We are a machine shop that sells drives from a catalogue to builders of conveyors and packaging machines. They need to turn a cross shaft while the motor lies along the machine, so we want a right-angle servo gearmotor, complete with feedback.

1. Rating: 6.9 kW at 3480 rpm on the motor, reduced 6.485 times to 116 N m continuous at the output, both ways.
2. Rated torque must be available at every speed down to standstill, in halls up to 40 °C.
3. Jams put up to 600 N m on the output. Nothing may slip or break.
4. With the power off, the unit must hold 116 N m.
5. Play at the output: 15 arcmin at most. Position must survive a power cut.
6. It fits on plain 45 mm h6 machine shafts, 200 mm long and without keyways, and must come off again unharmed.
7. It bolts to existing brackets with 14 mm holes, 120 mm apart across the machine. The faces lie 150 mm below, 100 mm above and 100 mm behind the output axis. On the lower and upper faces the holes lie 60 mm behind and 95 mm ahead of that axis; on the rear face, 110 mm below and 60 mm above it.
8. Either side must also take a torque plate: 100 mm spigot, six M10 on a 120 mm circle.
9. Brackets may run the full length of the drive, so nothing may cross the lower or upper face.
10. At most 920 mm long, 250 mm wide and 75 kg.
11. IP54.
12. The cabinet offers a 390 V inverter that reads multi-turn SinCos, plus 24 V and 230 V. Cable sets end in M23 for power and feedback, and M17 for auxiliaries.
13. 400 units a year. We have no machine to finish tooth flanks after hardening; a gear shop does that step.

**Design reasoning**

**What the ratings ask of the gears**

The output turns at 3480 / 6.485 = 537 rpm. Delivering 116 N m there takes 116 × 56.2 = 6.52 kW, or 94.5 % of the motor's 6.9 kW, so the gear train may lose very little. A jam of 600 N m sizes the teeth, fits and shafts. Seen from the motor it is 600 / 6.485 = 93 N m.

**Choices weighed**

| Question | Taken | Alternative | Why it loses |
|---|---|---|---|
| Turning the corner | spiral bevel with helical stages | worm | at about 90 % it delivers 6900 × 0.9 / 56.2 = 110 N m |
| Motor height | a helical pair first, lifting the motor 57 mm | motor in line with the bevel pinion, 65 above the feet | the 180 mm motor flange would reach 25 mm below the lower face |
| Gripping the shaft | shrink disc | slit clamping hub | needs 600 / (0.0225 × 0.12 × 2π) = 35 kN of screw tension before any reserve, and is out of balance |
| Cooling | separate blower | fan on the motor shaft | it stops at standstill, where rated torque is still asked |

The intermediate shaft could instead move up to motor height. At its 88.6 mm centres it would then lie 84 mm ahead of the output axis, not 25. The bevel pinion's second bearing would end at 84 + 85 = 169, beyond the motor's nose at 148.5, so the motor would have to stand farther out.

**Three meshes between two planes**

The tooth counts are 25:30, 17:26 and 15:53, which give 6.485. The motor axis lies 122 above the lower face, so its flange spans 32 to 212 of the 250 available.

| Axis | Speed, rpm | Torque in a jam, N m | Pitch radius, mm | Tooth force, kN | Bearings |
|---|---|---|---|---|---|
| Motor | 3480 | 93 | 25.9 | 3.6 | 6206, 6205 |
| Bevel pinion | 2900 | 111 | 25.4 at mid-face | 4.4 | two 32005 |
| Intermediate | 1896 | 170 | 19.5 | 8.7 | two 30204 |
| Output | 537 | 600 | 69.1 | 8.7 | two 6013 |

The last mesh carries the highest force. With a form factor of 0.3, its root stress is 8700 / (34 × 2.5 × 0.3) = 340 MPa, against a root endurance of about 430 for case-hardened 16MnCr5. Its pinion is cut on the intermediate shaft. At 45.6 mm across, it passes the 47 mm bearing bore, so the shaft goes in from the side.

The bevel teeth have a 25 degree spiral, flat enough for a ball mill to reach the flanks. Their pinion is overhung on two taper bearings. A ground spacer between them sets the preload and a shim behind the pinion's head sets the mesh. In a jam the bevel teeth also see 4400 / (16 × 2.7 × 0.3) = 340 MPa, but the overhung pinion bends and loads one end more, so this mesh must still be worked out.

Backlash is 0.18, 0.12 and 0.10 mm from the first mesh to the last. Reduced to the output that is 3.7 + 2.6 + 5.0 = about 11 arcmin. It depends on ground helical flanks and lapped bevels, which is the gear shop's step.

**Holding a plain shaft, and letting it go**

The hollow output shaft is 194 mm long. A shrink disc rated at 2400 N m squeezes its 62 mm hub onto the machine's shaft. Seven of its nine screws clamp, and two stand in the jacking threads that release it. Seven hold 2400 × 7 / 9 = 1870 N m, three times the jam. The hub's torsion is 16 × 600,000 × 62 / (π × (62⁴ − 45⁴)) = 18 MPa; C45 yields in shear at about 200.

**A motor that is cooled while it stands**

The motor is a four-pole induction machine with a 140 mm stack, 135 outside and 80 in the bore. At 19 N m the shear in its air gap is 19 / (2π × 0.04² × 0.14) = 13.5 kPa.

I estimate 950 W of loss with a cage of pure aluminium. The blower sends about 115 m³/h through the rear shield and along the frame's grooves. The air warms by 950 / (0.032 × 1.2 × 1005) = 25 K, and the frame by an estimated 60 K.

The cage is die-cast in A380, which fills the slots easily but conducts only about 40 % as well as pure aluminium. That adds roughly 350 W and makes the slip 2.5 times as large, so the inverter must run at a higher frequency to keep 3480 rpm. This is the motor's main thermal risk. The frame would then warm by 60 × 1300 / 950 = 82 K, so the cage must be cast in pure aluminium, and trial castings must show that it fills the slots.

A 22 N m permanent-magnet brake closes without current. By its rating it holds 22 × 6.485 = 143 N m at the output. The multi-turn SinCos encoder keeps the position through a power cut.

**One iron box that locates every shaft**

The housing holds two parallel shafts and a third square to them, with its bearing seats placed within 0.05 mm. An inner bridge carries the bevel pinion. The top opening of 164 × 69 mm lets in the 141.6 mm output wheel. Circlips hold the bearings, so the bores run straight through and can be bored in line. Pockets in the sides give access to the foot bolts.

**Pieces and how they are made**

At 400 a year, sand moulds suit the large castings.

| Pieces | Material | Process | What it asks of the shape |
|---|---|---|---|
| Gear housing, adapter | cast iron | sand-cast, machined | draft, 3 and 2 mm of stock |
| Top cover, front and rear shields, fan flange | aluminium A356 | sand-cast, machined | draft, 2 mm of stock |
| Finned frame, air duct | aluminium 6063-T6 | extruded, sawn, machined | one section throughout |
| Gears, bevel pinion shaft, intermediate shaft | 16MnCr5 | turned; hobbed or milled; hardened, ground | room for the cutter to run out |
| Hollow shaft, three spacers | steel C45 | turned; bearing seats and pinion spacer ground | diameters that step in order |
| Motor shaft | 42CrMo4 | turned, ground | the same |
| Laminations, 280 of each | M400-50A | stamped | 0.5 mm sheet |
| Rotor cage | pure aluminium, in place of the A380 drawn | die-cast in the stack | closed slots |
| Encoder cover | aluminium 1050-H14 | spun | round, rounded bends |
| Fan plate; rating plates | steel S235; aluminium 5052 | laser-cut | flat |
| Gaskets | card (oil-proof gasket fibre) | laser-cut | flat |
| Lead guard | phenolic laminate | turned from tube | plain sleeve |

Bearings, seals, caps, circlips, shims, keys, shrink disc, brake, encoder, fan with guard, sockets, oil plugs and screws are bought. The winding is made in place from bought wire.

**Leads that never twist**

All leads lie on fixed parts. The M23 power socket brings the three phases, earth and brake leads; the second M23 serves the encoder and the winding sensor; the M17 feeds the blower. A sleeve on the brake keeps the leads off the armature. Spare loops let the brake and fan plugs go in before their rooms close.

**Putting it together, and reaching it later**

1. The bevel pinion shaft is lowered through the top into its bridge. Its second bearing, the first wheel and the locknut follow through the motor opening.
2. The bevel wheel is held in place while the intermediate shaft is pressed through it from the side. The output wheel and hollow shaft follow in the same way.
3. The cover and adapter close the box.
4. The stator is shrunk into the frame. The rotor, brake and front shield are built as one unit, then the frame, rear shield, encoder, duct and fan are added.
5. The motor is eased into the first mesh and bolted on with four M8. The shrink disc goes on last.

The encoder is reached by taking off the fan, its plate and flange, the duct and the cover.

**Check against the brief**

| Need | Verdict |
|---|---|
| 1. Rating | ratio met. Torque just short by calculation, to be tested: at 98 % a mesh, 6900 × 0.98³ / 56.2 = 115.5 N m, before the drag of seals and oil; the motor must be rated for 116 × 56.2 / 0.98³ = 6.93 kW plus that drag, to be measured, and will draw more current |
| 2. Torque at standstill, 40 °C | to be tested with the cage in pure aluminium; the A380 drawn adds heat |
| 3. 600 N m | shrink disc, hub and last mesh pass by calculation; the bevel mesh is to be worked out, then the whole train tested |
| 4. Holding 116 N m | 143 N m by the brake's rating, but not shown hot: its magnet weakens in a motor at about 100 °C. The maker must confirm 116 / 6.485 = 17.9 N m there, or a larger brake is needed |
| 5. Play, position | 11 arcmin as drawn. Shafts 0.05 mm too far apart add 2 × 0.05 × tan 20.8° / 69.1 = 0.00055 rad, or 1.9 arcmin, in the last mesh alone, so all tolerances and bearing play must be summed, and gears paired to suit, before the test; position met |
| 6. Plain 45 mm shaft | met; 45 H7 bore, jacking threads |
| 7. Brackets | pattern met: 14 mm holes 120 apart, faces 150 below, 100 above and 100 behind, holes at 60 behind and 95 ahead, 110 below and 60 above; two upper seats are too thin, see below |
| 8. Torque plate | met on the plain side, with a 100 H7 bore and six M10 on 120; the other side has the same spigot and threads, but only 9 mm between boss and shrink disc for plate and screw heads together, so an ordinary plate does not fit there: missed. The hollow shaft must carry the disc 12 mm farther out, which leaves 9 + 12 = 21 mm for a 10 mm plate and 10 mm heads. A 200 mm machine shaft put in from the plain side ends 200 − 82 = 118 mm past the housing's middle, so it still fills the disc's taper, which then ends at 105 + 12 = 117 |
| 9. Mounting planes | met; the breather and the rating plate's pins stop about 1 mm below the upper one |
| 10. Size, mass | met: 830 long, 224 wide over the jacking screws, 236 once the disc is moved. Target mass 61.6 kg; my sum of the pieces is nearer 67, to be weighed |
| 11. IP54 | to be tested |
| 12. Supply and plugs | met: motor 390 V, brake 24 V, blower 230 V; two M23, one M17 |
| 13. 400 a year, flank finishing | met, with the gear shop's step |

There are three weak spots, all still open. The iron between the recess behind the cover and the two upper bolt seats nearest the motor is just under 3 mm thick. These seats carry the motor's overhang when the drive hangs from its upper face, and a crack could drop it. The recess must be shallower beside them, by as much as a strength sum for this position in a jam asks; the casting gets heavier. Play in the motor's spigots uses up part of the first mesh's backlash or adds to it, and belongs in the tolerance sum. A full-length bracket on the upper face hides the breather, which then breathes through the 1 mm gap. The buyer must be asked whether dirt can close it; if so, the breather must move to an upper side plug's hole.

The model that follows still has the old bolt seats, cage, motor rating and disc position. All four must be settled before it is released, and so must the bevel mesh, the brake's hot torque, the tolerance sum and the breather's place.

design.py (build123d, millimetres) builds the pieces and their assembly, and ends with product, the parts list, where each made piece names the folder of its shop programs. Part 1 of 3:

FILE: design.py
"""Right-angle servo gearmotor: a 6.9 kW blower-cooled induction servomotor on a helical-bevel gearbox, i = 6.485, with hollow shaft and shrink disc."""
import functools
import math

from build123d import *


# ---- Axes. x runs along the motor from the output axis, y along the output shaft, z up from the feet.
OUTPUT_Z = 150
MOTOR_Z = 122
LAY_X, LAY_Z = 25, 65  # the intermediate shaft; the bevel pinion's axis meets it at y = 0

# ---- Gearing: 30/25 x 26/17 x 53/15 = 6.485
FIRST_TEETH, FIRST_MODULE, FIRST_CENTRES = (25, 30), 2, MOTOR_Z - LAY_Z
BEVEL_TEETH, BEVEL_MODULE, BEVEL_FACE = (17, 26), 3.5, 16
BEVEL_SPIRAL = 25  # flatter than the usual 35 degrees, so that a ball mill reaches the flanks
BEVEL_ADDENDUM, BEVEL_FLANK_DEPTH = 0.85, 0.72  # in modules: the tip, and where the round root begins
LAST_TEETH, LAST_MODULE, LAST_CENTRES = (15, 53), 2.5, math.hypot(LAY_X, OUTPUT_Z - LAY_Z)
LAST_SHIFT = 0.3  # profile shift, added to the pinion and taken off the wheel
PRESSURE_ANGLE = 20
FIRST_BACKLASH, BEVEL_BACKLASH, LAST_BACKLASH = 0.09, 0.06, 0.05  # taken off each finished tooth; the first stage's also takes up the play of the motor's spigots
# After hardening, a gear shop grinds the helical flanks to ISO 1328 grade 6 and laps the bevels as a pair; the teeth are drawn and cut at that finished size
FIRST_HELIX = math.degrees(math.acos(FIRST_MODULE * sum(FIRST_TEETH) / 2 / FIRST_CENTRES))
LAST_HELIX = math.degrees(math.acos(LAST_MODULE * sum(LAST_TEETH) / 2 / LAST_CENTRES))
CONE_DISTANCE = BEVEL_MODULE * math.hypot(*BEVEL_TEETH) / 2
RATIO = math.prod(wheel / pinion for pinion, wheel in (FIRST_TEETH, BEVEL_TEETH, LAST_TEETH))

# ---- Fits and fastenings
PRESS, WHEEL_PRESS = 0.04, 0.08  # a shaft's oversize in a small gear, and in the output wheel; without its key, each fit holds 1.3 times the peak torque or more
BEVEL_PILOT, OUTPUT_PILOT = 5, 8  # these seats begin as a slip fit, so that the key has found its keyway before the press bites
JOURNAL = 0.014  # a shaft's oversize in its bearing, k5; the outer rings slide into H7 seats
ROTOR_SHRINK = 0.045  # the shaft's oversize in the rotor's stack; the seat is knurled as well, since a punched bore scatters by more
STATOR_SHRINK = 0.25  # the stack's oversize in the H7 frame, which goes on at 180 C; at 110 C the loosest fit keeps 0.05 and holds ten times the peak torque
SLIP, HUB_SLIP = 0.05, 0.03  # the clearance of a spigot, and of a hub that slides on
RUBBER_GRIP = 0.3  # the oversize of a bush in its hole, and of the thin rubber skin on a seal's or cap's steel shell (DIN 3760)
LEAD = 0.8  # lead-in chamfer
EDGE_BREAK = 0.3  # on the castings' cut edges, before painting; it is cut but not drawn
DRAFT = 1
GASKET = 0.5
PITCH = {3: 0.5, 4: 0.7, 5: 0.8, 6: 1, 8: 1.25, 10: 1.5, 16: 1.5}
CLEAR = {3: 3.4, 4: 4.5, 5: 5.5, 6: 6.6, 8: 9}
DRILL_POINT = 140
BORE_CLIP = {47: (49.5, 1.75, 1.85, 4.4), 62: (65, 2, 2.15, 5.5), 100: (103.5, 3, 3.15, 8.4)}  # DIN 472: groove, ring, groove's width, ring's width
SHAFT_CLIP = {25: (23.9, 1.2, 1.3, 3), 30: (28.6, 1.5, 1.6, 3.5), 35: (33, 1.5, 1.6, 3.9)}  # DIN 471, likewise
GEAR_KEY, FIRST_KEY, BEVEL_KEY, OUTPUT_KEY, BRAKE_KEY = (8, 7, 18, 4), (6, 6, 14, 3.5), (8, 7, 22, 4), (12, 8, 28, 5), (10, 8, 18, 5)  # DIN 6885: width, height, length, depth in the shaft
KEY_ROOM = 0.3

# ---- Gear housing. It is filled with CLP 460 oil up to the lower plugs; the oil is no piece
HALF_WIDTH = 72.5
HEIGHT, END_X, NOSE_X = 250, -100, 191
WALL_X, BASE_Z, RAIL_Z, BACK_X, NOSE_Z = -93, 4, 245, 168, 29
FACE_X, FACE_Z = 174, (47.5, 195)  # the motor face
LEDGE_X, LEDGE_Z, LEDGE_GAP, LEDGE_FLOOR = 183, 45, 72, 31.5
IRON_STOCK = 3
FOOT_X, FOOT_Y, END_FOOT_Z, FOOT_HOLE = (-60, 95), 60, (40, 210), 14
PAD, END_PAD, FOOT_THICK = 36, 40, 20
NUT_FLAT, NUT_FLAT_R, NUT_FLAT_Y, NUT_FLAT_SINK = 26, 6, 46.5, 1  # a milled flat for the M12 washer behind each foot hole
GROOVE_Z, GROOVE_DEPTH, GROOVE_START = (91, 125, 159), 2, 6
POCKET, POCKET_FLOOR, POCKET_Y, POCKET_SHIFT = 60, 40, 41, 7
POCKET_X, POCKET_Z = (-51, 89), (46, 201)
BOSS_D, BOSS_Y = 142, 76
OUTPUT_BORE, CENTRING_DEPTH = 100, 4  # centring bore 100 H7
BOSS_CIRCLE, BOSS_THREAD = 120, 18  # six M10 for a flange or torque plate
LAY_BORE = 47
ROOM_X, ROOM_Z, ROOM_Y, BAY_Y, RING_BAY_Y, WHEEL_BAY_Y = (-86, 155.5), (11, 224), 35, 65, 49, 39.5
BRIDGE_X, BRIDGE_Z = (77, 107), (34, 96)  # carries the bevel pinion
BRIDGE_BOSS_D, BRIDGE_RIB_Z, BRIDGE_WEB = 63, (55, 71), 12  # it is cored to a round boss, held on each side by a rib with a web under it
BRIDGE_RIB_RISE = 10  # the rib climbs along the pocket's slope to the thick side wall, which feeds it as it freezes
HATCH_X = 82
SEAT_Z, CHANNEL_Y, SEAT_END, RECESS_Z, RECESS_BLEND = 240, 48.5, 99, (232.5, 235.5), 3
RECESS_Y = CHANNEL_Y + 0.5
INPUT_BORE, KEYHOLE_R = 116, 25
PLUG_X, PLUG_Z, PLUG_SPOT, PLUG_SEAT_Y, PLUG_WALL_Y = 142.5, (70, 125), 23, 68.5, 58
DRAIN_X, DRAIN_Y, DRAIN_Z, DRAIN_THREAD, DRAIN_DEPTH = 187, 54, 16.5, 13, 37  # level with the floor of the oil room, at the nose's corner, where a key swings 90 degrees
COVER_SCREWS = [(x, s * y) for x, y in ((-88, 30), (-30, 41.5), (30, 41.5), (88, 30)) for s in (-1, 1)]
COVER_THREAD = 10.5
ADAPTER_SCREWS = [(71 * math.cos(math.radians(a)), 71 * math.sin(math.radians(a))) for a in (-22.5, 22.5, 67.5, 112.5, 157.5, 202.5)] + [(-45, -58), (45, -58)]
ADAPTER_THREAD = 12.5

# ---- Cover and rating plates
COVER_L, COVER_W, COVER_T, COVER_RECESS = 190, 95, 6.5, 2
SCALLOP_D, SCALLOP_DEPTH, SCALLOP_FLARE = 13, 3, 20
VENT_AT, VENT_SPOT_DEPTH, VENT_BOSS_D, VENT_BOSS_H = (-68.5, -17.5), 2.5, 24, 6.5
ALU_STOCK = 2
TAG_X, TAG_L, TAG_W, TAG_T, TAG_PINS, TAG_PIN_DEPTH = 56, 26, 52, 0.8, 20, 3.4
TAG_PAD_D = 10  # under each pin, so that its hole stays blind
LABEL_X, LABEL_L, LABEL_W = 458, 70, 32

# ---- Shafts and bearings of the gearbox, each measured along its own axis
OUTPUT_BEARING, OUTPUT_BEARING_Y = (65, 100, 18), 40  # 6013
LAY_BEARING, LAY_BEARING_Y, SHIM = (20, 47, 15.25, 14, 12), 47.25, 0.5  # 30204: bore, outside, width, cone, cup
PINION_BEARING, PINION_BEARING_AT = (25, 47, 15, 15, 11.5), (49, 70)  # 32005, from the cones' apex
PINION_SPACER_D = 30  # the largest abutment on a 32005's small face: it leaves the cages room
PINION_SPACER_L = PINION_BEARING_AT[1] - PINION_BEARING_AT[0] - PINION_BEARING[2]  # ground to suit its pair of bearings, for a preload of 0 to 0.03
SHAFT_BORE, SHAFT_ENDS, HUB_D, HUB_END = 45, (-112, 82), 62, -80  # bore 45 H7 for the machine's shaft
WHEEL_SEAT_D, COLLAR_D, WHEEL_Y = 68, 74, (-30, 4)
WHEEL_RECESS = (51, 14, 10)  # radius, width, depth
LAY_TEETH_Y, LAY_NECK_D, LAY_COLLAR_D = (-31, 6), 28, 31
GEAR_BORE, FIRST_BORE = 25, 24
BEVEL_HUB_D, BEVEL_WHEEL_Y = 40, (9, 35)
FIRST_WHEEL_AT, FIRST_WHEEL_W, NUT_THREAD, NUT_H = 85, 19, 20, 6
MOTOR_PINION_X, MOTOR_PINION_W = 109.5, 21
PINION_KEY_AT, FIRST_KEY_AT = MOTOR_PINION_X + MOTOR_PINION_W / 2, FIRST_WHEEL_AT + FIRST_WHEEL_W / 2 - 0.5
BEVEL_KEY_AT, OUTPUT_KEY_AT = sum(BEVEL_WHEEL_Y) / 2, sum(WHEEL_Y) / 2
OUTPUT_CLIP_Y = OUTPUT_BEARING_Y + OUTPUT_BEARING[2] + SHIM
LAY_CLIP_Y = LAY_BEARING_Y + LAY_BEARING[2] + SHIM

# ---- Shrink disc
DISC_D, DISC_Y, BUSH_D, BUSH_T, BUSH_FACE_Y, DISC_CIRCLE = 110, (-110, -85), 96, 8, -113, 80
DISC_HOLES, JACK_HOLES, DISC_SCREW_L = [14 + 40 * k for k in range(9)], (34, 234), 25
DISC_SCREWS = [a for a in DISC_HOLES if a - 20 not in JACK_HOLES]  # two of the nine stand in the jacking threads; the other seven hold three times the peak torque

# ---- Adapter and motor, along the motor's axis
FLANGE, NECK, NECK_L, PLATE_L, LOBE_R, ADAPTER_SPIGOT_L, ADAPTER_CORE_D = 180, 145, 12, 18, 32, 4.5, 100
ADAPTER_SINK_D, ADAPTER_GRIP = 18, 9  # the counterbores open as small notches in the neck
MOTOR_SPIGOT_D, MOTOR_SPIGOT_L, MOTOR_BOLTS = 110, 8, 154
OCTAGON, OCTAGON_CUT = 160, 28
FLANGE_T, COLLAR_L, NOSE_D, NOSE_L, CUP_D = 12, 14, 74, 56, 122
FRONT_BEARING, FRONT_BEARING_AT = (30, 62, 16), -44  # 6206, from the flange's face
REAR_BEARING, WAVE_H, REAR_POCKET = (25, 52, 15), 2.4, 14  # 6205
WAVE_PRESS = 0.3  # the wave washer, 4.8 high when free, presses the bearing with 100 N
SPIGOT_RING = (106, 2.5, -5.7, -2.3)  # O-ring bore and cord, and its groove's flanks
FRAME, FRAME_L, FRAME_BORE, FRAME_CORE_R, FRAME_SPIGOT_L = 156, 308, 135, 71.5, 4
FRONT_BORE = 132  # ahead of the stator, which stands on the step
NOTCH_AT, NOTCH_FLAT = 52.5, 61
SIDE_GROOVES = [(4.7, 3.4), (10.3, 3.4), (15.9, 3.4), (21.5, 3.6), (31.5, 6), (42.8, 6)]  # place, width
TOP_GROOVES, EDGE_GROOVE = [(26.4, 3.8), (35.2, 4.8), (42.8, 6)], (49.2, 2, 3)  # place, width (and depth)
GROOVE_RATIO = 3.2  # the most depth to width
TIE_AT, TIE_THREAD, TIE_SINK_D, TIE_SINK = 52, 19, 11, 7
REAR_L, REAR_WEB, REAR_HUB_D, REAR_HUB_L, REAR_HOLE = 20, 12, 64, 5, 40
# The blower's air enters four plenums in the rear shield, and leaves its front along the frame's grooves and its four corner channels:
# 2800 mm2, which pass about 115 m3/h at 120 Pa; 950 W of loss warm that air by 25 K, and the frame by about 60 K.
PLENUM_R, PLENUM_FLAT, PLENUM_END, PLENUM_DEPTH = 63, 58, 49, 10
OUTLET_R, OUTLET_RIM, OUTLET_DEPTH, OUTLET_WEB, OUTLET_CORNER, TIE_BOSS_R = 71, 3, 15, (24, 28), 2.8, 8.5  # the webs stand behind fins
DUCT_L, DUCT_WALL = 55, 3
DUCT_SCREW, DUCT_THREAD, DUCT_PORT_D, FAN_LUG_D, FAN_LUG_L = (40, 52), 12.5, 11, 16, 14  # clear of the air's way
FAN_FLANGE_L, FAN_FLANGE_WALL, FAN_PLATE_T, FAN_PLATE_SCREW, FAN_OPENING = 39, 5, 4, 60, 138
FAN_D, FAN_L, FAN_CIRCLE, FAN_TURN, FAN_HUB_D, GUARD_T, GUARD_RISE = 148, 64, 162, 34, 62, 1.5, 8
SOCKET_X, SOCKET_TURN, SOCKET_HOLE, SOCKET_THREAD = (287, 517, 637), (15, 14, 41), (16, 16, 12), 6
SOCKET_FLANGE, SOCKET_SCREWS = 28, 22.6  # the 28 mm flange, holes on a 32 circle: the screws' heads stand clear of the elbow
M23, M17 = (25, 25, 23, 40), (19, 24, 17, 35)  # angled sockets: body, axis height, thread, reach
SOCKET_BASE, SOCKET_NECK, SOCKET_COLLAR_D, SOCKET_SPINE = {M23: 3, M17: 7}, {M23: 8, M17: 11}, 25, (6, 0.8)  # heights of flange and collar; width and height of the flat along the elbow's back
SOCKET_LAP = 3
EYE_X, EYE_TURN, EARTH_X = 400, -43, 256
ADAPTER_X = FACE_X + GASKET
SHIELD_X = ADAPTER_X + NECK_L + PLATE_L
FRAME_X = SHIELD_X + FLANGE_T + COLLAR_L
REAR_X = FRAME_X + FRAME_L
DUCT_X = REAR_X + REAR_L
FAN_FLANGE_X = DUCT_X + DUCT_L
FAN_X = FAN_FLANGE_X + FAN_FLANGE_L + FAN_PLATE_T

# ---- Active parts, brake and encoder
STACK_X, STACK_L, SHEET = 330, 140, 0.5
SHEETS = round(STACK_L / SHEET)
STATOR_BORE, STATOR_SLOTS, AIR_GAP = 80, 36, 0.4
STATOR_SLOT = [(39, 1.3), (41, 1.3), (42, 2), (52, 2.9)]  # radius, half width; it ends in a half circle
SEAM_NOTCH, SEAMS = (4, 1.5), 4  # width and depth of the notches in which the stack is welded
ROTOR_BORE, ROTOR_BARS, SKEW = 40, 28, 10
SKEW_NOTCH = (3, 1.2)  # width and depth; the helical key of the casting mandrel runs in it
ROTOR_SLOT = ((36.6, 2.2), (27, 1.1))  # two round ends: place, radius
END_RING, HEAD = (50, 78, 6), (84, 122, 4, 35)  # bore, outside, (gap,) length
PEGS, PEG_D, PEG_L, PEG_CIRCLE = 14, 4, 5, 69  # on each end ring, for balancing washers
BRAKE_D, BRAKE_FLANGE, BRAKE_L, BRAKE_GAP, BRAKE_HUB_L, BRAKE_BORE, BRAKE_CIRCLE, BRAKE_THREAD = 84, (104, 5), 34, 0.3, 22, 35, 94, 9
BRAKE_HUB_X = SHIELD_X + FLANGE_T + BRAKE_L + BRAKE_GAP
BRAKE_KEY_AT = BRAKE_HUB_X + BRAKE_HUB_L / 2
EARTH_AT, LUG_T, LOCK_WASHER = (0, 56.5), 0.8, (4.1, 7.6, 0.9)
LEAD_GUARD_D, LEAD_GUARD_X, LEAD_GUARD_GAP = 90, (227.5, 294), 0.2  # from the brake's screws to the winding's head; the gap is its glue's
INNER_SOCKET, INNER_SOCKET_TURN, INNER_EAR, PLUG_DEPTH = (14, 7, 22), 28, (-11.5, 55.3), 8  # brake and earth, beside the earth screw
BRAKE_PLUG, ENCODER_PLUG, FAN_PLUG = (12, 5, 20), (8, 4, 10), (12, 5, 14)
FAN_LEAD_D, FAN_LEAD_PITCH = 1.8, 3.2  # the blower's three leads
SEALING_GRIP, SEALING_ROOM = 1.2, 1  # the oversize of the soft bush that seals them, and its room to bulge under the socket
BRAKE_LOOP_R, BRAKE_LOOP_TURN, FAN_LOOP_R = 12, 28, 10  # spare lead, so that each plug goes in before its room is shut
REAR_BEARING_X = REAR_X + REAR_POCKET - WAVE_H - REAR_BEARING[2]
SHAFT_END_X, ENCODER_CONE, ENCODER_THREAD = REAR_X + 18, (9.25, 6.6, 8), 20
ENCODER_D, ENCODER_L, ENCODER_ARM, CABLE_HOLE = 50, 42, 33, (37, 10)  # the hole passes the encoder's plug
ENCODER_PLUG_AT, FAN_PLUG_AT, FAN_SOCKET_R = 26, -1 - FAN_PLUG[2], 52
HOOD_D, HOOD_L, HOOD_T, HOOD_BEND, HOOD_FLANGE_D, HOOD_CIRCLE, HOOD_THREAD = 83, 52, 1.5, 3, 118, 108, 8
HOOD_RING = (93, 2, 2.8, 1.5)  # O-ring bore and cord, groove's width and depth

UP = (Align.CENTER, Align.CENTER, Align.MIN)
DOWN = (Align.CENTER, Align.CENTER, Align.MAX)


def tan(degrees):
    return math.tan(math.radians(degrees))


def polar(radius, degrees):
    return radius * math.cos(math.radians(degrees)), radius * math.sin(math.radians(degrees))


def corners(x, y=None):
    return [(a * x, b * (y or x)) for a, b in ((1, 1), (-1, 1), (-1, -1), (1, -1))]


def along_x(x, z=MOTOR_Z, y=0, way=1):
    """A place on an axis parallel to the motor's: the piece's z points along +x (or -x), its y up."""
    return Location(Plane((x, y, z), x_dir=(0, way, 0), z_dir=(way, 0, 0)))


def along_y(y, x=0, z=OUTPUT_Z, way=1):
    """A place on an axis parallel to the output's: the piece's z points along +y (or -y)."""
    return Location(Plane((x, y, z), x_dir=(1, 0, 0), z_dir=(0, way, 0)))


def turned(profile):
    """The solid of an outline of (radius, z) points, revolved about z."""
    with BuildPart() as part:
        with BuildSketch(Plane.XZ):
            Polygon(*profile, align=None)
        revolve(axis=Axis.Z)
    return part.part


def sleeve_profile(bore, outside, z0, z1, edge=LEAD, lead=LEAD):
    """A ring with its four edges chamfered, as (outside, inside), both rising."""
    r, s = bore / 2, outside / 2
    return [(s - edge, z0), (s, z0 + edge), (s, z1 - edge), (s - edge, z1)], [(r + lead, z0), (r, z0 + lead), (r, z1 - lead), (r + lead, z1)]


def hollow(outside, inside):
    return turned(outside + inside[::-1])


def solid(outside):
    return turned([(0, outside[0][1]), *outside, (0, outside[-1][1])])


def drill_depth(d, thread):
    return thread + 2 * PITCH[d]


def drilled_hole(d, depth):
    """A blind hole down from z = 0, with the drill's point."""
    return turned([(0, 1), (d / 2, 1), (d / 2, -depth), (0, -depth - d / 2 / tan(DRILL_POINT / 2))])


def tapped_hole(d, thread):
    """A blind tapped hole down from z = 0: the thread, and the core hole beyond it."""
    core, depth = (d - PITCH[d]) / 2, drill_depth(d, thread)
    return turned([(0, 1), (d / 2, 1), (d / 2, -thread), (core, -thread), (core, -depth), (0, -depth - core / tan(DRILL_POINT / 2))])


def keyseat(key, shaft_d, middle):
    """The room of a key in a shaft along z, on its +x side."""
    width, height, length, depth = key
    with BuildPart() as seat:
        with BuildSketch(Plane((shaft_d / 2 - depth, 0, middle), x_dir=(0, 0, 1), z_dir=(1, 0, 0))):
            SlotOverall(length, width)
        extrude(amount=height)
    return seat.part


def keyway_top(key, bore):
    return bore / 2 + key[1] - key[3] + KEY_ROOM


def keyway(key, bore):
    """The room of a key in a hub along z, on its +x side."""
    with BuildPart() as way:
        Box(keyway_top(key, bore), key[0], 200, align=(Align.MIN, Align.CENTER, Align.CENTER))
    return way.part


def roots(part, z):
    """The edges where something stands on the part's flat face at z."""
    return part.faces().filter_by(Plane.XY).filter_by_position(Axis.Z, z - 0.01, z + 0.01)[0].inner_wires().edges()


def octagon(across, cut):
    with BuildSketch() as sketch:
        Rectangle(across, across)
        chamfer(sketch.vertices(), cut)
    return sketch.sketch


def rounded(points, radius):
    with BuildSketch() as sketch:
        Polygon(*points, align=None)
        fillet(sketch.vertices(), radius)
    return sketch.sketch


def window(x0, x1, y0, y1, radius):
    return rounded([(x0, y0), (x1, y0), (x1, y1), (x0, y1)], radius)


# ---------------------------------------------------------------- gear housing

def side_outline():
    """The casting seen from the side, with stock on its pads and on the motor face."""
    low, high, end, face = -IRON_STOCK, HEIGHT + IRON_STOCK, END_X - IRON_STOCK, FACE_X + IRON_STOCK
    points = [(WALL_X, BASE_Z)]
    for x in FOOT_X:
        points += [(x - PAD / 2, BASE_Z), (x - PAD / 2, low), (x + PAD / 2, low), (x + PAD / 2, BASE_Z)]
    points += [(NOSE_X - 1, BASE_Z), (NOSE_X - 1, NOSE_Z), (LEDGE_X, NOSE_Z), (LEDGE_X, LEDGE_Z), (face, LEDGE_Z), (face, FACE_Z[1]), (BACK_X, FACE_Z[1]), (BACK_X, RAIL_Z)]
    for x in FOOT_X[::-1]:
        points += [(x + PAD / 2, RAIL_Z), (x + PAD / 2, high), (x - PAD / 2, high), (x - PAD / 2, RAIL_Z)]
    points += [(WALL_X, RAIL_Z)]
    for z in END_FOOT_Z[::-1]:
        points += [(WALL_X, z + END_PAD / 2), (end, z + END_PAD / 2), (end, z - END_PAD / 2), (WALL_X, z - END_PAD / 2)]
    with BuildSketch(Plane.XZ) as outline:
        Polygon(*points, align=None)
        offset(amount=HALF_WIDTH * tan(DRAFT), kind=Kind.INTERSECTION)
        fillet(outline.vertices(), 2)
    return outline.sketch


def side_pocket(x, z):
    """A pocket for a foot bolt's nut: steep toward its corner of the housing, sloped toward the middle."""
    with BuildPart() as pocket:
        with BuildSketch(Plane.XZ.offset(HALF_WIDTH)):
            with Locations((x, z)):
                RectangleRounded(POCKET, POCKET, 3)
        with BuildSketch(Plane.XZ.offset(POCKET_Y)):
            with Locations((x + math.copysign(POCKET_SHIFT, x), z + math.copysign(POCKET_SHIFT, z - MOTOR_Z))):
                RectangleRounded(POCKET_FLOOR, POCKET_FLOOR, 3)
        loft(ruled=True)
    return pocket.part


def nut_flats():
    """The flat behind each foot hole, seen from the side: (x, z, the way it faces). The two nearest the motor have raised seats; the others are sunk into the pockets' walls."""
    reach = POCKET / 2 + NUT_FLAT_SINK
    lower = [(FOOT_X[0], POCKET_Z[0] - reach, 90), (FOOT_X[1], FOOT_THICK, 90)]
    upper = [(FOOT_X[0], POCKET_Z[1] + reach, 270), (FOOT_X[1], HEIGHT - FOOT_THICK, 270)]
    return lower + upper + [(POCKET_X[0] - reach, z, 0) for z in END_FOOT_Z]


@functools.cache
def housing_skin():
    """The outside as the mould forms it, parted at y = 0."""
    with BuildPart() as half:
        extrude(side_outline(), amount=HALF_WIDTH, taper=DRAFT)
        for x in POCKET_X:
            for z in POCKET_Z:
                add(side_pocket(x, z), mode=Mode.SUBTRACT)
        with BuildSketch(Plane.XZ.offset(POCKET_Y - 1)):  # the raised seats of the foot bolts
            with Locations((FOOT_X[1], FOOT_THICK - 5), Pos(FOOT_X[1], HEIGHT - FOOT_THICK + 5) * Rot(0, 0, 180)):
                Trapezoid(40, 14.4, 65)
        extrude(amount=HALF_WIDTH - POCKET_Y, taper=1.5)
        with BuildSketch(Plane.XZ.offset(POCKET_Y - 1)):  # the output boss
            with Locations((0, OUTPUT_Z)):
                Circle(BOSS_D / 2 + (BOSS_Y - POCKET_Y + 1) * tan(2))
        extrude(amount=BOSS_Y + IRON_STOCK - POCKET_Y + 1, taper=2)
        for z in GROOVE_Z:  # the end wall's grooves
            for y, width in ((GROOVE_START, 2), (HALF_WIDTH, 4)):
                floor = WALL_X + GROOVE_DEPTH - (HALF_WIDTH - y) * tan(DRAFT)
                with BuildSketch(Plane.XZ.offset(y)):
                    Polygon((floor, z - width / 2), (floor, z + width / 2), (floor - 3, z + width / 2 + 2), (floor - 3, z - width / 2 - 2), align=None)
            loft(ruled=True, mode=Mode.SUBTRACT)
        mirror(about=Plane.XZ)
    return half.part


def bay(outline, reach):
    """A hollow in the side wall, from just inside the oil room's side out to reach, with a rounded floor."""
    with BuildPart() as hollow_:
        extrude(Plane.XZ.offset(ROOM_Y - 5) * outline, amount=reach - ROOM_Y + 5, taper=1.5)
        fillet(hollow_.faces().sort_by(Axis.Y)[0].edges(), 3)
    return hollow_.part


def ring_bays():
    """The side wall is hollowed between the four pockets, all round the two bearing bosses."""
    with BuildSketch() as sketch:
        left, right, low, high, z0, z1, x0, x1 = -27, 65, 71, 176, ROOM_Z[0] + 1.3, ROOM_Z[1] - 1.3, ROOM_X[0] + 0.5, 132
        Polygon((left, z0), (right, z0), (right, low), (x1, low), (x1, high), (right, high), (right, z1), (left, z1), (left, high), (x0, high), (x0, low), (left, low), align=None)
        with Locations((0, OUTPUT_Z)):
            Circle(OUTPUT_BORE / 2 + 7, mode=Mode.SUBTRACT)
        with Locations((LAY_X, LAY_Z)):
            Circle(LAY_BORE / 2 + 8.5, mode=Mode.SUBTRACT)
        with Locations((LAY_X * 0.64, OUTPUT_Z + (LAY_Z - OUTPUT_Z) * 0.64)):  # the web between them
            Rectangle(40, 24, math.degrees(math.atan2(LAY_X, OUTPUT_Z - LAY_Z)), mode=Mode.SUBTRACT)
        fillet(sketch.vertices(), 4)
    return sketch.sketch.faces()


def bridge_reliefs():
    """What the core takes out of the bridge's corners on one side, so that it freezes with the walls that feed it"""
    (x0, x1), (z0, z1), (under, over) = BRIDGE_X, BRIDGE_Z, BRIDGE_RIB_Z
    with BuildPart() as reliefs:
        with BuildSketch(along_x(x0 - 2, 0)):  # over the rib, right through
            add(window(-ROOM_Y, -1, over + 1, z1 + 10, 1))
            with Locations((0, LAY_Z)):
                Circle(BRIDGE_BOSS_D / 2, mode=Mode.SUBTRACT)
        extrude(amount=x1 - x0 + 4)
        for way in (-1, 1):  # under it, from both faces to the web
            with BuildSketch(along_x((x0 + x1 + way * BRIDGE_WEB) / 2, 0)) as corner:
                Polygon((0.3 - ROOM_Y, z0 - 10), (-1, z0 - 10), (-1, under), (0.3 - ROOM_Y, under), align=None)
                with Locations((0, LAY_Z)):
                    Circle(BRIDGE_BOSS_D / 2, mode=Mode.SUBTRACT)
                fillet(corner.vertices().group_by(Axis.Y)[-1], 2.4)
            extrude(amount=way * (x1 - x0 - BRIDGE_WEB + 4) / 2)
            fillet(reliefs.faces(Select.LAST).sort_by(Axis.X)[min(way, 0)].edges(), 2)
    return reliefs.part


def hatch():
    """The opening under the cover."""
    return window(-HATCH_X, HATCH_X, 0.5 - ROOM_Y, ROOM_Y - 0.5, 8)


def keyhole(grow=0.0):
    """The opening toward the motor: round for the adapter's spigot, with a lobe in line with the bevel pinion."""
    with BuildSketch() as sketch:
        Circle(INPUT_BORE / 2 + grow)
        with Locations((0, -FIRST_CENTRES)):
            Circle(KEYHOLE_R + grow)
    return sketch.sketch


@functools.cache
def housing_room():
    """All that the core forms: the oil room with its bays, the cored bores and the channel on top. The inside is"""
    (x0, x1), (z0, z1) = ROOM_X, ROOM_Z
    chamber, low, high = POCKET_X[1] + POCKET / 2 + 6, POCKET_Z[0] + POCKET / 2 + 6, POCKET_Z[1] - POCKET / 2 - 6
    between = POCKET_X[0] + POCKET / 2 + 6, POCKET_X[1] - POCKET / 2 - 6
    with BuildPart() as half:
        extrude(Plane.XZ * window(x0, x1, z0, z1, 8), amount=ROOM_Y, taper=DRAFT)
        fillet(half.faces().sort_by(Axis.Y)[0].edges(), 3)
        extrude(Plane.XZ * window(*BRIDGE_X, *BRIDGE_Z, 5), amount=ROOM_Y, taper=-DRAFT, mode=Mode.SUBTRACT)
        add(bridge_reliefs())
        add(bay(window(-32, 71, z0 + 1, z1 - 1, 8), WHEEL_BAY_Y))  # the bevel wheel goes down here
        for face in ring_bays():
            add(bay(face, RING_BAY_Y))
        with BuildSketch(along_x(BRIDGE_X[0], 0)):
            rib = BRIDGE_RIB_Z[1]
            Polygon((1 - ROOM_Y, rib - 1), (1 - ROOM_Y, rib), (-RING_BAY_Y - 1, rib + BRIDGE_RIB_RISE), (-RING_BAY_Y - 1, rib - 1), align=None)
        extrude(amount=BRIDGE_X[1] - BRIDGE_X[0], dir=(1, 0, 0), mode=Mode.SUBTRACT)
        add(bay(window(*between, z0 + 1.5, LAY_Z - 31, 6), BAY_Y))
        add(bay(window(x0 + 1, -69, low, high, 6), BAY_Y))
        add(bay(window(69, chamber + 3, low + 16, high, 6), BAY_Y))
        add(bay(window(chamber, x1 - 1, z0 + 1, z1 - 1, 6), PLUG_WALL_Y))
        add(bay(window(chamber + 0.6, x1 - 1.6, PLUG_Z[1] + 17, z1 - 1.6, 6), BAY_Y - 0.5))
        add(bay(window(chamber + 0.6, x1 - 1.6, z0 + 1.6, PLUG_Z[0] - 17, 6), BAY_Y - 0.5))
        for x, z, bore in ((0, OUTPUT_Z, OUTPUT_BORE), (LAY_X, LAY_Z, LAY_BORE)):
            with BuildSketch(Plane.XZ.offset(ROOM_Y)):
                with Locations((x, z)):
                    Circle(bore / 2 - IRON_STOCK + 0.5)
            extrude(amount=BOSS_Y, taper=DRAFT)
        mirror(about=Plane.XZ)
    with BuildPart() as recess:  # crowned, behind the cover
        with BuildSketch(Plane.YZ.offset(SEAT_END)):
            with BuildLine():
                ThreePointArc((-RECESS_Y, RECESS_Z[0]), (0, RECESS_Z[1]), (RECESS_Y, RECESS_Z[0]))
                Polyline((RECESS_Y, RECESS_Z[0]), (RECESS_Y, HEIGHT + 10), (-RECESS_Y, HEIGHT + 10), (-RECESS_Y, RECESS_Z[0]))
            make_face()
        extrude(amount=FACE_X - SEAT_END)
        fillet([e for e in recess.edges() if e.center().Z < SEAT_Z and e.center().X < FACE_X - 1], RECESS_BLEND)
    with BuildPart() as room:
        add(half.part)
        extrude(Plane.XY.offset(z1 - 10) * hatch(), amount=HEIGHT - z1 + 20)
        with Locations((0, 0, SEAT_Z + IRON_STOCK)):
            Box(2 * SEAT_END + 20, 2 * (CHANNEL_Y - 2), 20, align=UP)
        add(recess.part)
        extrude(along_x(x1 - 5) * keyhole(-IRON_STOCK), amount=NOSE_X - x1 + 10)
        with Locations(along_x(BRIDGE_X[0] - 2, LAY_Z)):
            Cylinder(LAY_BORE / 2 - IRON_STOCK, BRIDGE_X[1] - BRIDGE_X[0] + 4, align=UP)
    return room.part


def bridge_grooves():
    """Where the two circlip grooves in the bridge begin, in x. Each cup presses its ring against the land between them."""
    _, ring, width, _ = BORE_CLIP[LAY_BORE]
    return LAY_X + PINION_BEARING_AT[0] + PINION_BEARING[2] + ring - width, LAY_X + PINION_BEARING_AT[1] - ring


def bridge_bore():
    """The seat of the bevel pinion's bearings, with a lead-in at each cast face; in the product's x."""
    r, (x0, x1), over = LAY_BORE / 2, BRIDGE_X, 0.5
    return [(r + LEAD + over, x0 - 2), (r + LEAD + over, x0 - over), (r, x0 + LEAD), (r, x1 - LEAD), (r + LEAD + over, x1 + over), (r + LEAD + over, x1 + 2)]


def bearing_bore(d, mouth, clip_at):
    """A through bore along z with a lead-in and a circlip groove at each end."""
    groove, ring, width, _ = BORE_CLIP[d]
    inner = clip_at + ring - width
    half = [(d / 2, inner), (groove / 2, inner), (groove / 2, inner + width), (d / 2, inner + width)]
    half += [(d / 2, mouth - LEAD), (d / 2 + LEAD, mouth), (d / 2 + LEAD, BOSS_Y + 5)]
    return solid([(r, -z) for r, z in half[::-1]] + half)


def make_gear_housing():
    with BuildPart() as housing:
        add(housing_skin())
        add(housing_room(), mode=Mode.SUBTRACT)
        with Locations((END_X, 0, 0)):  # feet on three faces, and the two bosses
            Box(400, 2 * BOSS_Y, HEIGHT, align=(Align.MIN, Align.CENTER, Align.MIN), mode=Mode.INTERSECT)
        with Locations((0, 0, SEAT_Z)):  # the cover's seat
            Box(2 * SEAT_END + 2, 2 * CHANNEL_Y, 20, align=UP, mode=Mode.SUBTRACT)
        with BuildSketch(along_x(FACE_X, 0)):  # the motor face
            add(window(-100, 100, FACE_Z[0], FACE_Z[1] + 10, 1))
            add(window(-LEDGE_GAP / 2, LEDGE_GAP / 2, LEDGE_FLOOR, MOTOR_Z, 10))
        extrude(amount=20, mode=Mode.SUBTRACT)
        extrude(along_x(FACE_X) * keyhole(), amount=ROOM_X[1] - FACE_X - 2, mode=Mode.SUBTRACT)
        with Locations(along_x(FACE_X)):
            Cone(INPUT_BORE / 2 - 1, INPUT_BORE / 2 + LEAD, LEAD + 1, align=DOWN, mode=Mode.SUBTRACT)
            with Locations(*ADAPTER_SCREWS):
                add(tapped_hole(8, ADAPTER_THREAD), mode=Mode.SUBTRACT)
        add(along_x(0, LAY_Z) * solid(bridge_bore()), mode=Mode.SUBTRACT)
        with Locations(*[along_x(x, LAY_Z) for x in bridge_grooves()]):
            Cylinder(BORE_CLIP[LAY_BORE][0] / 2, BORE_CLIP[LAY_BORE][2], align=UP, mode=Mode.SUBTRACT)
        add(along_y(0) * bearing_bore(OUTPUT_BORE, BOSS_Y, OUTPUT_CLIP_Y), mode=Mode.SUBTRACT)
        add(along_y(0, LAY_X, LAY_Z) * bearing_bore(LAY_BORE, HALF_WIDTH, LAY_CLIP_Y), mode=Mode.SUBTRACT)
        for side in (-1, 1):
            with Locations(along_y(side * BOSS_Y, way=side)):
                with PolarLocations(BOSS_CIRCLE / 2, 6):
                    add(tapped_hole(10, BOSS_THREAD), mode=Mode.SUBTRACT)
            with Locations(*[along_y(side * PLUG_SEAT_Y, PLUG_X, z, side) for z in PLUG_Z]):
                Cylinder(PLUG_SPOT / 2, 10, align=UP, mode=Mode.SUBTRACT)
                Cylinder(8, PLUG_SEAT_Y - PLUG_WALL_Y + 4, align=DOWN, mode=Mode.SUBTRACT)
            feet = [Location((x, side * FOOT_Y, z), (turn, 0, 0)) for x in FOOT_X for z, turn in ((HEIGHT, 0), (0, 180))]
            with Locations(*feet, *[along_x(END_X, z, side * FOOT_Y, -1) for z in END_FOOT_Z]):
                Cylinder(FOOT_HOLE / 2, FOOT_THICK + 4, align=DOWN, mode=Mode.SUBTRACT)
            with BuildSketch(Plane.XZ.offset(side * NUT_FLAT_Y)):
                for x, z, way in nut_flats():
                    with Locations(Pos(x, z) * Pos(*polar(NUT_FLAT_R, way))):
                        SlotCenterToCenter(NUT_FLAT, 2 * NUT_FLAT_R, rotation=way + 90)
            extrude(amount=side * (BOSS_Y - NUT_FLAT_Y), mode=Mode.SUBTRACT)
        with Locations(along_x(DRAIN_X, DRAIN_Z, DRAIN_Y)):
            Cylinder(PLUG_SPOT / 2, 10, align=UP, mode=Mode.SUBTRACT)
            add([tapped_hole(16, DRAIN_THREAD), drilled_hole(16 - PITCH[16], DRAIN_DEPTH)], mode=Mode.SUBTRACT)
        with Locations(*[(x, y, SEAT_Z) for x, y in COVER_SCREWS]):
            add(tapped_hole(6, COVER_THREAD), mode=Mode.SUBTRACT)
    return housing.part


def cover_casting():
    with BuildPart() as cover:
        for height in (COVER_T, -ALU_STOCK):  # parted at the floor of the recess
            with BuildSketch(Plane.XY.offset(COVER_RECESS)):
                RectangleRounded(COVER_L, COVER_W, 3)
            extrude(amount=height - COVER_RECESS, taper=2)
        with BuildSketch(Plane.XY.offset(-ALU_STOCK)):
            RectangleRounded(2 * HATCH_X, 2 * ROOM_Y, 8)
        extrude(amount=COVER_RECESS + ALU_STOCK, taper=10, mode=Mode.SUBTRACT)
        with BuildSketch(Plane.XY.offset(COVER_RECESS)):
            with Locations(VENT_AT):
                Circle(VENT_BOSS_D / 2)
        extrude(amount=-VENT_BOSS_H - COVER_RECESS, taper=3)
        with BuildSketch(Plane.XY.offset(COVER_RECESS)):
            with Locations(*[(TAG_X, s * TAG_PINS) for s in (-1, 1)]):
                Circle(TAG_PAD_D / 2)
        extrude(amount=-COVER_RECESS, taper=10)
    return cover.part


def scallop_sides(x, y):
    """The two sides of a screw's scallop, flared toward the cover's edge: mouth, root, root, mouth."""
    out = math.degrees(math.atan2(0, x) if abs(x) > HATCH_X else math.atan2(y, 0))
    root = [Pos(x, y) * Rot(0, 0, out + side * SCALLOP_FLARE) * Pos(0, side * SCALLOP_D / 2) for side in (1, -1)]
    return [tuple(place.position)[:2] for place in (root[0] * Pos(18, 0), *root, root[1] * Pos(18, 0))]


def make_top_cover():
    with BuildPart() as cover:
        add(cover_casting())
        with BuildSketch():  # the gasket face
            Rectangle(COVER_L + 2, COVER_W + 2)
            with Locations(VENT_AT):
                Circle(VENT_BOSS_D / 2 + 0.5, mode=Mode.SUBTRACT)
        extrude(amount=-ALU_STOCK, mode=Mode.SUBTRACT)
        with BuildSketch(Plane.XY.offset(COVER_T)):  # scallops for the screw heads, open to the edge
            with Locations(*COVER_SCREWS):
                Circle(SCALLOP_D / 2)
            for x, y in COVER_SCREWS:
                Polygon(*scallop_sides(x, y), align=None)
        extrude(amount=-SCALLOP_DEPTH, mode=Mode.SUBTRACT)
        with Locations(*COVER_SCREWS):
            Hole(CLEAR[6] / 2)
        with Locations((*VENT_AT, COVER_T)):
            CounterBoreHole(8, PLUG_SPOT / 2, VENT_SPOT_DEPTH)
        with Locations(*[(TAG_X, s * TAG_PINS, COVER_T) for s in (-1, 1)]):
            add(drilled_hole(2, TAG_PIN_DEPTH), mode=Mode.SUBTRACT)
    return cover.part


def make_cover_gasket():
    with BuildPart() as gasket:
        with BuildSketch():
            RectangleRounded(COVER_L - 1, COVER_W, 3)
            RectangleRounded(2 * HATCH_X, 2 * ROOM_Y, 8, mode=Mode.SUBTRACT)
            with Locations(*COVER_SCREWS):
                Circle(CLEAR[6] / 2, mode=Mode.SUBTRACT)
        extrude(amount=GASKET)
    return gasket.part


def make_gearbox_plate():
    with BuildPart() as plate:
        with BuildSketch():
            RectangleRounded(TAG_L, TAG_W, 1.5)
            with Locations((0, -TAG_PINS), (0, TAG_PINS)):
                Circle(1.25, mode=Mode.SUBTRACT)
        extrude(amount=TAG_T)
    return plate.part


def make_motor_plate():
    with BuildPart() as plate:
        with BuildSketch():
            RectangleRounded(LABEL_L, LABEL_W, 1.5)
        extrude(amount=TAG_T)
    return plate.part


def neck_outline():
    with BuildSketch() as sketch:
        RectangleRounded(NECK, NECK, 3)
        with Locations((0, -FIRST_CENTRES)):  # closes the housing's keyhole
            Circle(LOBE_R)
    return sketch.sketch


def make_adapter_gasket():
    with BuildPart() as gasket:
        with BuildSketch():
            add(neck_outline())
            add(keyhole(0.5), mode=Mode.SUBTRACT)
            with Locations(*ADAPTER_SCREWS):
                Circle(4.25, mode=Mode.SUBTRACT)
        extrude(amount=GASKET)
    return gasket.part

def adapter_casting():
    rear = NECK_L + PLATE_L + ALU_STOCK
    with BuildPart() as adapter:
        with BuildSketch(Plane.XY.offset(rear)):
            RectangleRounded(FLANGE, FLANGE, 3)
        extrude(amount=NECK_L - rear, taper=DRAFT)
        extrude(Plane.XY.offset(NECK_L) * neck_outline(), amount=-NECK_L - ALU_STOCK, taper=DRAFT)
        with Locations((0, 0, -ALU_STOCK)):
            Cone(INPUT_BORE / 2 + ALU_STOCK, INPUT_BORE / 2 + ALU_STOCK + 0.5, ADAPTER_SPIGOT_L, align=DOWN)
        with Locations((0, 0, rear)):
            Cone(ADAPTER_CORE_D / 2 + 1.5, ADAPTER_CORE_D / 2, rear + ADAPTER_SPIGOT_L + ALU_STOCK, align=DOWN, mode=Mode.SUBTRACT)
    return adapter.part


def adapter_profile():
    """What the lathe leaves of the adapter, as (outside, inside)."""
    spigot, seat, rear, far = (INPUT_BORE - SLIP) / 2, MOTOR_SPIGOT_D / 2, NECK_L + PLATE_L, FLANGE * 0.72
    outside = [(spigot - LEAD, -ADAPTER_SPIGOT_L), (spigot, LEAD - ADAPTER_SPIGOT_L), (spigot, 0), (far, 0), (far, rear)]
    floor = rear - MOTOR_SPIGOT_L - 1
    return outside, [(45, -ADAPTER_SPIGOT_L), (45, floor), (seat, floor), (seat, rear - 1.6), (seat + 0.6, rear)]


def make_adapter():
    with BuildPart() as adapter:
        add(adapter_casting())
        add(hollow(*adapter_profile()), mode=Mode.INTERSECT)
        with Locations((0, 0, NECK_L + PLATE_L)):
            with Locations(*ADAPTER_SCREWS):
                CounterBoreHole(CLEAR[8] / 2, ADAPTER_SINK_D / 2, NECK_L + PLATE_L - ADAPTER_GRIP)
            with Locations(*corners(MOTOR_BOLTS / 2)):
                Hole(4, PLATE_L + 1)
    return adapter.part


# ---------------------------------------------------------------- gears and shafts

def pitch_radius(module, teeth, helix):
    return module * teeth / 2 / math.cos(math.radians(helix))


def helical_gaps(module, teeth, helix, z0, z1, backlash, shift=0.0):
    """The involute tooth gaps of a helical gear from z0 to z1; a tooth is centred on +x at z0."""
    pitch = pitch_radius(module, teeth, helix)
    angle = math.atan(tan(PRESSURE_ANGLE) / math.cos(math.radians(helix)))
    base, root, tip = pitch * math.cos(angle), pitch + (shift - 1.25) * module, pitch + (shift + 1) * module + 0.8

    def half_gap(r):
        at = math.acos(min(base / r, 1))
        return math.degrees((math.pi / 2 - 2 * shift * tan(PRESSURE_ANGLE)) / teeth + backlash / 2 / pitch + math.tan(at) - at - math.tan(angle) + angle)

    start = max(base, root)
    radii = [start + (tip - start) * (k / 5) ** 1.5 for k in range(6)]
    lead_in = 1  # the gap runs out past both faces
    twist = math.degrees(tan(helix) / pitch)
    middle = 180 / teeth - lead_in * twist
    with BuildSketch(Plane.XY.offset(z0 - lead_in)) as gap:
        with BuildLine():
            for side in (-1, 1):
                Spline(*[polar(r, middle + side * half_gap(r)) for r in radii])
            foot = [polar(r, middle + side * half_gap(start)) for side, r in ((-1, start), (-1, root), (1, root), (1, start))]
            Polyline(*(foot if start > root else foot[1:3]))
            Line(*[polar(tip, middle + side * half_gap(tip)) for side in (-1, 1)])
        make_face()
    length = z1 - z0 + 2 * lead_in
    one = Solid.extrude_linear_with_rotation(gap.sketch.face(), (0, 0, 0), (0, 0, length), twist * length)
    return [one.rotate(Axis.Z, 360 * k / teeth) for k in range(teeth)]


def meshed(module, teeth, helix, starts, toward):
    """The turn of the second of two helical gears at which it meshes with the first, which isn't turned. toward: the way from the first to the second."""
    twist = math.degrees(tan(helix) / pitch_radius(module, teeth[0], helix)) * (starts[1] - starts[0])
    return toward + 180 + (180 - (twist - toward) * teeth[0]) / teeth[1]


def motor_pinion_profile():
    return sleeve_profile(GEAR_BORE, 2 * (pitch_radius(FIRST_MODULE, FIRST_TEETH[0], FIRST_HELIX) + FIRST_MODULE), 0, MOTOR_PINION_W)


def make_motor_pinion():
    with BuildPart() as gear:
        add(hollow(*motor_pinion_profile()))
        add(keyway(GEAR_KEY, GEAR_BORE), mode=Mode.SUBTRACT)
        add(helical_gaps(FIRST_MODULE, FIRST_TEETH[0], FIRST_HELIX, 0, MOTOR_PINION_W, FIRST_BACKLASH), mode=Mode.SUBTRACT)
    return gear.part


def first_wheel_profile():
    return sleeve_profile(FIRST_BORE, 2 * (pitch_radius(FIRST_MODULE, FIRST_TEETH[1], FIRST_HELIX) + FIRST_MODULE), 0, FIRST_WHEEL_W)


def make_first_wheel():
    with BuildPart() as gear:
        add(hollow(*first_wheel_profile()))
        add(keyway(FIRST_KEY, FIRST_BORE), mode=Mode.SUBTRACT)
        add(helical_gaps(FIRST_MODULE, FIRST_TEETH[1], -FIRST_HELIX, 0, FIRST_WHEEL_W, FIRST_BACKLASH), mode=Mode.SUBTRACT)
    return gear.part


def output_wheel_profile():
    return sleeve_profile(WHEEL_SEAT_D, 2 * (pitch_radius(LAST_MODULE, LAST_TEETH[1], LAST_HELIX) + (1 - LAST_SHIFT) * LAST_MODULE), *WHEEL_Y)


def make_output_wheel():
    with BuildPart() as gear:
        add(hollow(*output_wheel_profile()))
        add(keyway(OUTPUT_KEY, WHEEL_SEAT_D), mode=Mode.SUBTRACT)
        with BuildSketch(Plane.XZ):  # a recess in each face leaves a web
            with Locations(*[(WHEEL_RECESS[0], y) for y in WHEEL_Y]):
                RectangleRounded(WHEEL_RECESS[1], 2 * WHEEL_RECESS[2], 3)
        revolve(axis=Axis.Z, mode=Mode.SUBTRACT)
        add(helical_gaps(LAST_MODULE, LAST_TEETH[1], -LAST_HELIX, *WHEEL_Y, LAST_BACKLASH, -LAST_SHIFT), mode=Mode.SUBTRACT)
    return gear.part


def pitch_cone(teeth):
    return math.asin(teeth * BEVEL_MODULE / 2 / CONE_DISTANCE)


def bevel_gap_outline(teeth):
    """Half a tooth gap on the sphere of the heel, from the root's middle up past the tip: (angle from the axis, angle round it)."""
    cone, module = pitch_cone(teeth), BEVEL_MODULE / CONE_DISTANCE
    base = math.asin(math.sin(cone) * math.cos(math.atan(tan(PRESSURE_ANGLE) / math.cos(math.radians(BEVEL_SPIRAL)))))

    def involute(g):
        return math.acos(math.cos(g) / math.cos(base)) / math.sin(base) - math.acos(math.tan(base) / math.tan(g))

    def half_gap(g):
        return math.pi / 2 / teeth + BEVEL_BACKLASH / (teeth * BEVEL_MODULE) + involute(g) - involute(cone)

    low, high = cone - BEVEL_FLANK_DEPTH * module, cone + (BEVEL_ADDENDUM + 0.2) * module
    flank = [(g := low + (high - low) * k / 6, half_gap(g)) for k in range(7)]
    wide = flank[0][1] * math.sin(low)
    lean = math.atan((half_gap(low + 0.002) * math.sin(low + 0.002) - wide) / 0.002)
    radius = wide / math.cos(lean)
    root = [(g := low + radius * (math.sin(lean) - math.cos(a)), radius * math.sin(a) / math.sin(g)) for a in [(math.pi / 2 - lean) * k / 4 for k in range(4)]]
    return root + flank


def bevel_point(teeth, hand, distance, g, around):
    """A point of the gap that is centred on +x at mid-face, at that distance from the apex; the teeth follow a logarithmic spiral."""
    around += hand * tan(BEVEL_SPIRAL) * math.log(distance / (CONE_DISTANCE - BEVEL_FACE / 2)) / math.sin(pitch_cone(teeth))
    return distance * math.sin(g) * math.cos(around), distance * math.sin(g) * math.sin(around), distance * math.cos(g)


def bevel_gaps(teeth, hand):
    half = bevel_gap_outline(teeth)
    outline = [(g, -a) for g, a in half[:0:-1]] + half
    low, high = (CONE_DISTANCE - BEVEL_FACE - 1) * math.cos(half[-1][0]), (CONE_DISTANCE + 1) * math.cos(half[0][0])
    sections = []
    for k in range(6):
        z = low + (high - low) * k / 5
        points = [bevel_point(teeth, hand, z / math.cos(g), g, a) for g, a in outline]
        steps = [0, *range(2, 14, 2), *range(13, 21), *range(22, 34, 2)]
        sections.append(Wire([Edge.make_spline(points, parameters=steps[:len(points)]), Edge.make_line(points[-1], points[0])]))
    one = Solid.make_loft(sections)
    return [one.rotate(Axis.Z, 360 * k / teeth) for k in range(teeth)]


def bevel_blank(teeth):
    """The corners of the toothed cone, from the apex: toe root, toe tip, heel tip, heel root."""
    cone, toe = pitch_cone(teeth), 1 - BEVEL_FACE / CONE_DISTANCE
    heel = [(CONE_DISTANCE * math.sin(cone) + h * math.cos(cone), CONE_DISTANCE * math.cos(cone) - h * math.sin(cone)) for h in (BEVEL_ADDENDUM * BEVEL_MODULE, -1.4 * BEVEL_MODULE)]
    return [(r * toe, z * toe) for r, z in heel[::-1]] + heel


def pinion_shaft_profile():
    back, nut = PINION_BEARING_AT[0] - SHIM, FIRST_WHEEL_AT + FIRST_WHEEL_W  # a shim behind the head sets the mesh
    blank = bevel_blank(BEVEL_TEETH[0])
    journal, wheel, thread, end = (PINION_BEARING[0] + JOURNAL) / 2, (FIRST_BORE + PRESS) / 2, NUT_THREAD / 2, nut + NUT_H
    return [*blank, (blank[-1][0] - 2, back), (journal, back), (journal, FIRST_WHEEL_AT - 1.5), (wheel, FIRST_WHEEL_AT - 0.5),
            (wheel, nut - 1 - LEAD), (wheel - LEAD, nut - 1), (thread - 0.8, nut - 1), (thread - 0.8, nut + 1), (thread, nut + 1.8), (thread, end - LEAD), (thread - LEAD, end)]


def make_bevel_pinion():
    with BuildPart() as shaft:
        add(solid(pinion_shaft_profile()))
        add(bevel_gaps(BEVEL_TEETH[0], 1), mode=Mode.SUBTRACT)
        add(keyseat(FIRST_KEY, FIRST_BORE, FIRST_KEY_AT), mode=Mode.SUBTRACT)
    return shaft.part


def bevel_wheel_profile():
    blank, (front, back), hub = bevel_blank(BEVEL_TEETH[1]), BEVEL_WHEEL_Y, BEVEL_HUB_D / 2
    outside = [(hub - LEAD, front), (hub, front + LEAD), (hub, blank[0][1]), *blank, (blank[-1][0] - 2, back)]
    return outside, sleeve_profile(GEAR_BORE, BEVEL_HUB_D, front, back)[1]


def make_bevel_wheel():
    with BuildPart() as gear:
        add(hollow(*bevel_wheel_profile()))
        add(keyway(BEVEL_KEY, GEAR_BORE), mode=Mode.SUBTRACT)
        add([gap.rotate(Axis.Z, 180 / BEVEL_TEETH[1]) for gap in bevel_gaps(BEVEL_TEETH[1], -1)], mode=Mode.SUBTRACT)
    return gear.part


def lay_shaft_profile():
    journal, neck, collar, seat = (LAY_BEARING[0] + JOURNAL) / 2, LAY_NECK_D / 2, LAY_COLLAR_D / 2, (GEAR_BORE + PRESS) / 2
    tip, end = pitch_radius(LAST_MODULE, LAST_TEETH[0], LAST_HELIX) + (1 + LAST_SHIFT) * LAST_MODULE, LAY_BEARING_Y + LAY_BEARING[3]
    (t0, t1), (w0, w1), pilot = LAY_TEETH_Y, BEVEL_WHEEL_Y, (GEAR_BORE - HUB_SLIP) / 2
    step = w1 - 0.5 - BEVEL_PILOT
    return [(journal - LEAD, -end), (journal, LEAD - end), (journal, -LAY_BEARING_Y), (neck, -LAY_BEARING_Y), (neck, t0), (tip - LEAD, t0), (tip, t0 + LEAD), (tip, t1 - LEAD), (tip - LEAD, t1),
            (collar, t1), (collar, w0), (seat, w0), (seat, step), (pilot, step), (pilot, w1 - 0.5 - LEAD), (pilot - LEAD, w1 - 0.5), (journal, w1 - 0.5), (journal, end - LEAD), (journal - LEAD, end)]


def make_intermediate_shaft():
    with BuildPart() as shaft:
        add(solid(lay_shaft_profile()))
        add(helical_gaps(LAST_MODULE, LAST_TEETH[0], LAST_HELIX, *LAY_TEETH_Y, LAST_BACKLASH, LAST_SHIFT), mode=Mode.SUBTRACT)
        add(keyseat(BEVEL_KEY, GEAR_BORE, BEVEL_KEY_AT), mode=Mode.SUBTRACT)
    return shaft.part


def hollow_shaft_profile():
    hub, journal, seat, collar, bore = (HUB_D - HUB_SLIP) / 2, (OUTPUT_BEARING[0] + JOURNAL) / 2, (WHEEL_SEAT_D + WHEEL_PRESS) / 2, COLLAR_D / 2, SHAFT_BORE / 2
    (y0, y1), (w0, w1), pilot = SHAFT_ENDS, WHEEL_Y, (WHEEL_SEAT_D - HUB_SLIP) / 2
    step = w0 + 0.5 + OUTPUT_PILOT
    outside = [(hub - LEAD, y0), (hub, y0 + LEAD), (hub, HUB_END), (journal, HUB_END + 4), (journal, w0 + 0.5), (pilot - LEAD, w0 + 0.5), (pilot, w0 + 0.5 + LEAD), (pilot, step), (seat, step),
               (seat, w1), (collar, w1), (collar, OUTPUT_BEARING_Y), (journal, OUTPUT_BEARING_Y), (journal, y1 - 4), (hub, y1)]
    relief = bore + 0.5  # the machine's shaft bears at both ends only
    return outside, [(bore + LEAD, y0), (bore, y0 + LEAD), (bore, y0 + 35), (relief, y0 + 38), (relief, y1 - 38), (bore, y1 - 35), (bore, y1 - LEAD), (bore + LEAD, y1)]


def make_hollow_shaft():
    with BuildPart() as shaft:
        add(hollow(*hollow_shaft_profile()))
        add(keyseat(OUTPUT_KEY, WHEEL_SEAT_D, OUTPUT_KEY_AT), mode=Mode.SUBTRACT)
    return shaft.part


def output_spacer_profile():
    return sleeve_profile(OUTPUT_BEARING[0] + 0.2, COLLAR_D + 1, 0, OUTPUT_BEARING_Y + WHEEL_Y[0], 0.4, 0.4)


def lay_spacer_profile():
    return sleeve_profile(LAY_BEARING[0] + 0.2, LAY_COLLAR_D - 1, 0, LAY_BEARING_Y - BEVEL_WHEEL_Y[1], 0.4, 0.4)


def pinion_spacer_profile():
    return sleeve_profile(PINION_BEARING[0] + 0.2, PINION_SPACER_D, 0, PINION_SPACER_L, 0.4, 0.4)


def make_output_spacer():
    return hollow(*output_spacer_profile())


def make_intermediate_spacer():
    return hollow(*lay_spacer_profile())


def make_pinion_spacer():
    return hollow(*pinion_spacer_profile())


def clip_groove(d, face):
    """A shaft of diameter d with the groove of a circlip that bears on a part beginning at z = face."""
    groove, ring, width, _ = SHAFT_CLIP[round(d)]
    return [(d / 2, face - ring), (groove / 2, face - ring), (groove / 2, face - ring + width), (d / 2, face - ring + width)]


def motor_shaft_profile():
    """Measured in the product's x."""
    pinion, front, brake, stack, rear = (GEAR_BORE + PRESS) / 2, (FRONT_BEARING[0] + JOURNAL) / 2, (BRAKE_BORE - HUB_SLIP) / 2, (ROTOR_BORE + ROTOR_SHRINK) / 2, (REAR_BEARING[0] + JOURNAL) / 2
    tip, bearing = MOTOR_PINION_X - 4, SHIELD_X + FRONT_BEARING_AT
    shoulder, hub, last = MOTOR_PINION_X + MOTOR_PINION_W, BRAKE_HUB_X + BRAKE_HUB_L + SHIM, STACK_X + STACK_L  # shims either side of the brake's hub set its air gap
    return [(pinion - LEAD, tip), (pinion, tip + LEAD), *clip_groove(2 * pinion, MOTOR_PINION_X), (pinion, shoulder), (front - 1, shoulder), (front, shoulder + 3), *clip_groove(2 * front, bearing),
            (front, bearing + FRONT_BEARING[2]), (brake, bearing + FRONT_BEARING[2]), *clip_groove(2 * brake, BRAKE_HUB_X - SHIM), (brake, hub), (20, hub), (20, STACK_X - 12), (23, STACK_X - 9), (23, STACK_X),
            (stack, STACK_X), (stack, last + 2), (stack - 1, last + 6), (16, last + 6), (16, REAR_BEARING_X), (rear, REAR_BEARING_X), (rear, SHAFT_END_X - LEAD), (rear - LEAD, SHAFT_END_X)]


def make_motor_shaft():
    wide, narrow, deep = ENCODER_CONE
    with BuildPart() as shaft:
        add(solid(motor_shaft_profile()))
        add(keyseat(GEAR_KEY, GEAR_BORE, PINION_KEY_AT), mode=Mode.SUBTRACT)
        add(keyseat(BRAKE_KEY, BRAKE_BORE, BRAKE_KEY_AT), mode=Mode.SUBTRACT)
        with Locations((0, 0, SHAFT_END_X)):  # 1:3 cone and M4 for the encoder
            Cone(narrow / 2, wide / 2, deep, align=DOWN, mode=Mode.SUBTRACT)
            add(tapped_hole(4, ENCODER_THREAD), mode=Mode.SUBTRACT)
    return shaft.part
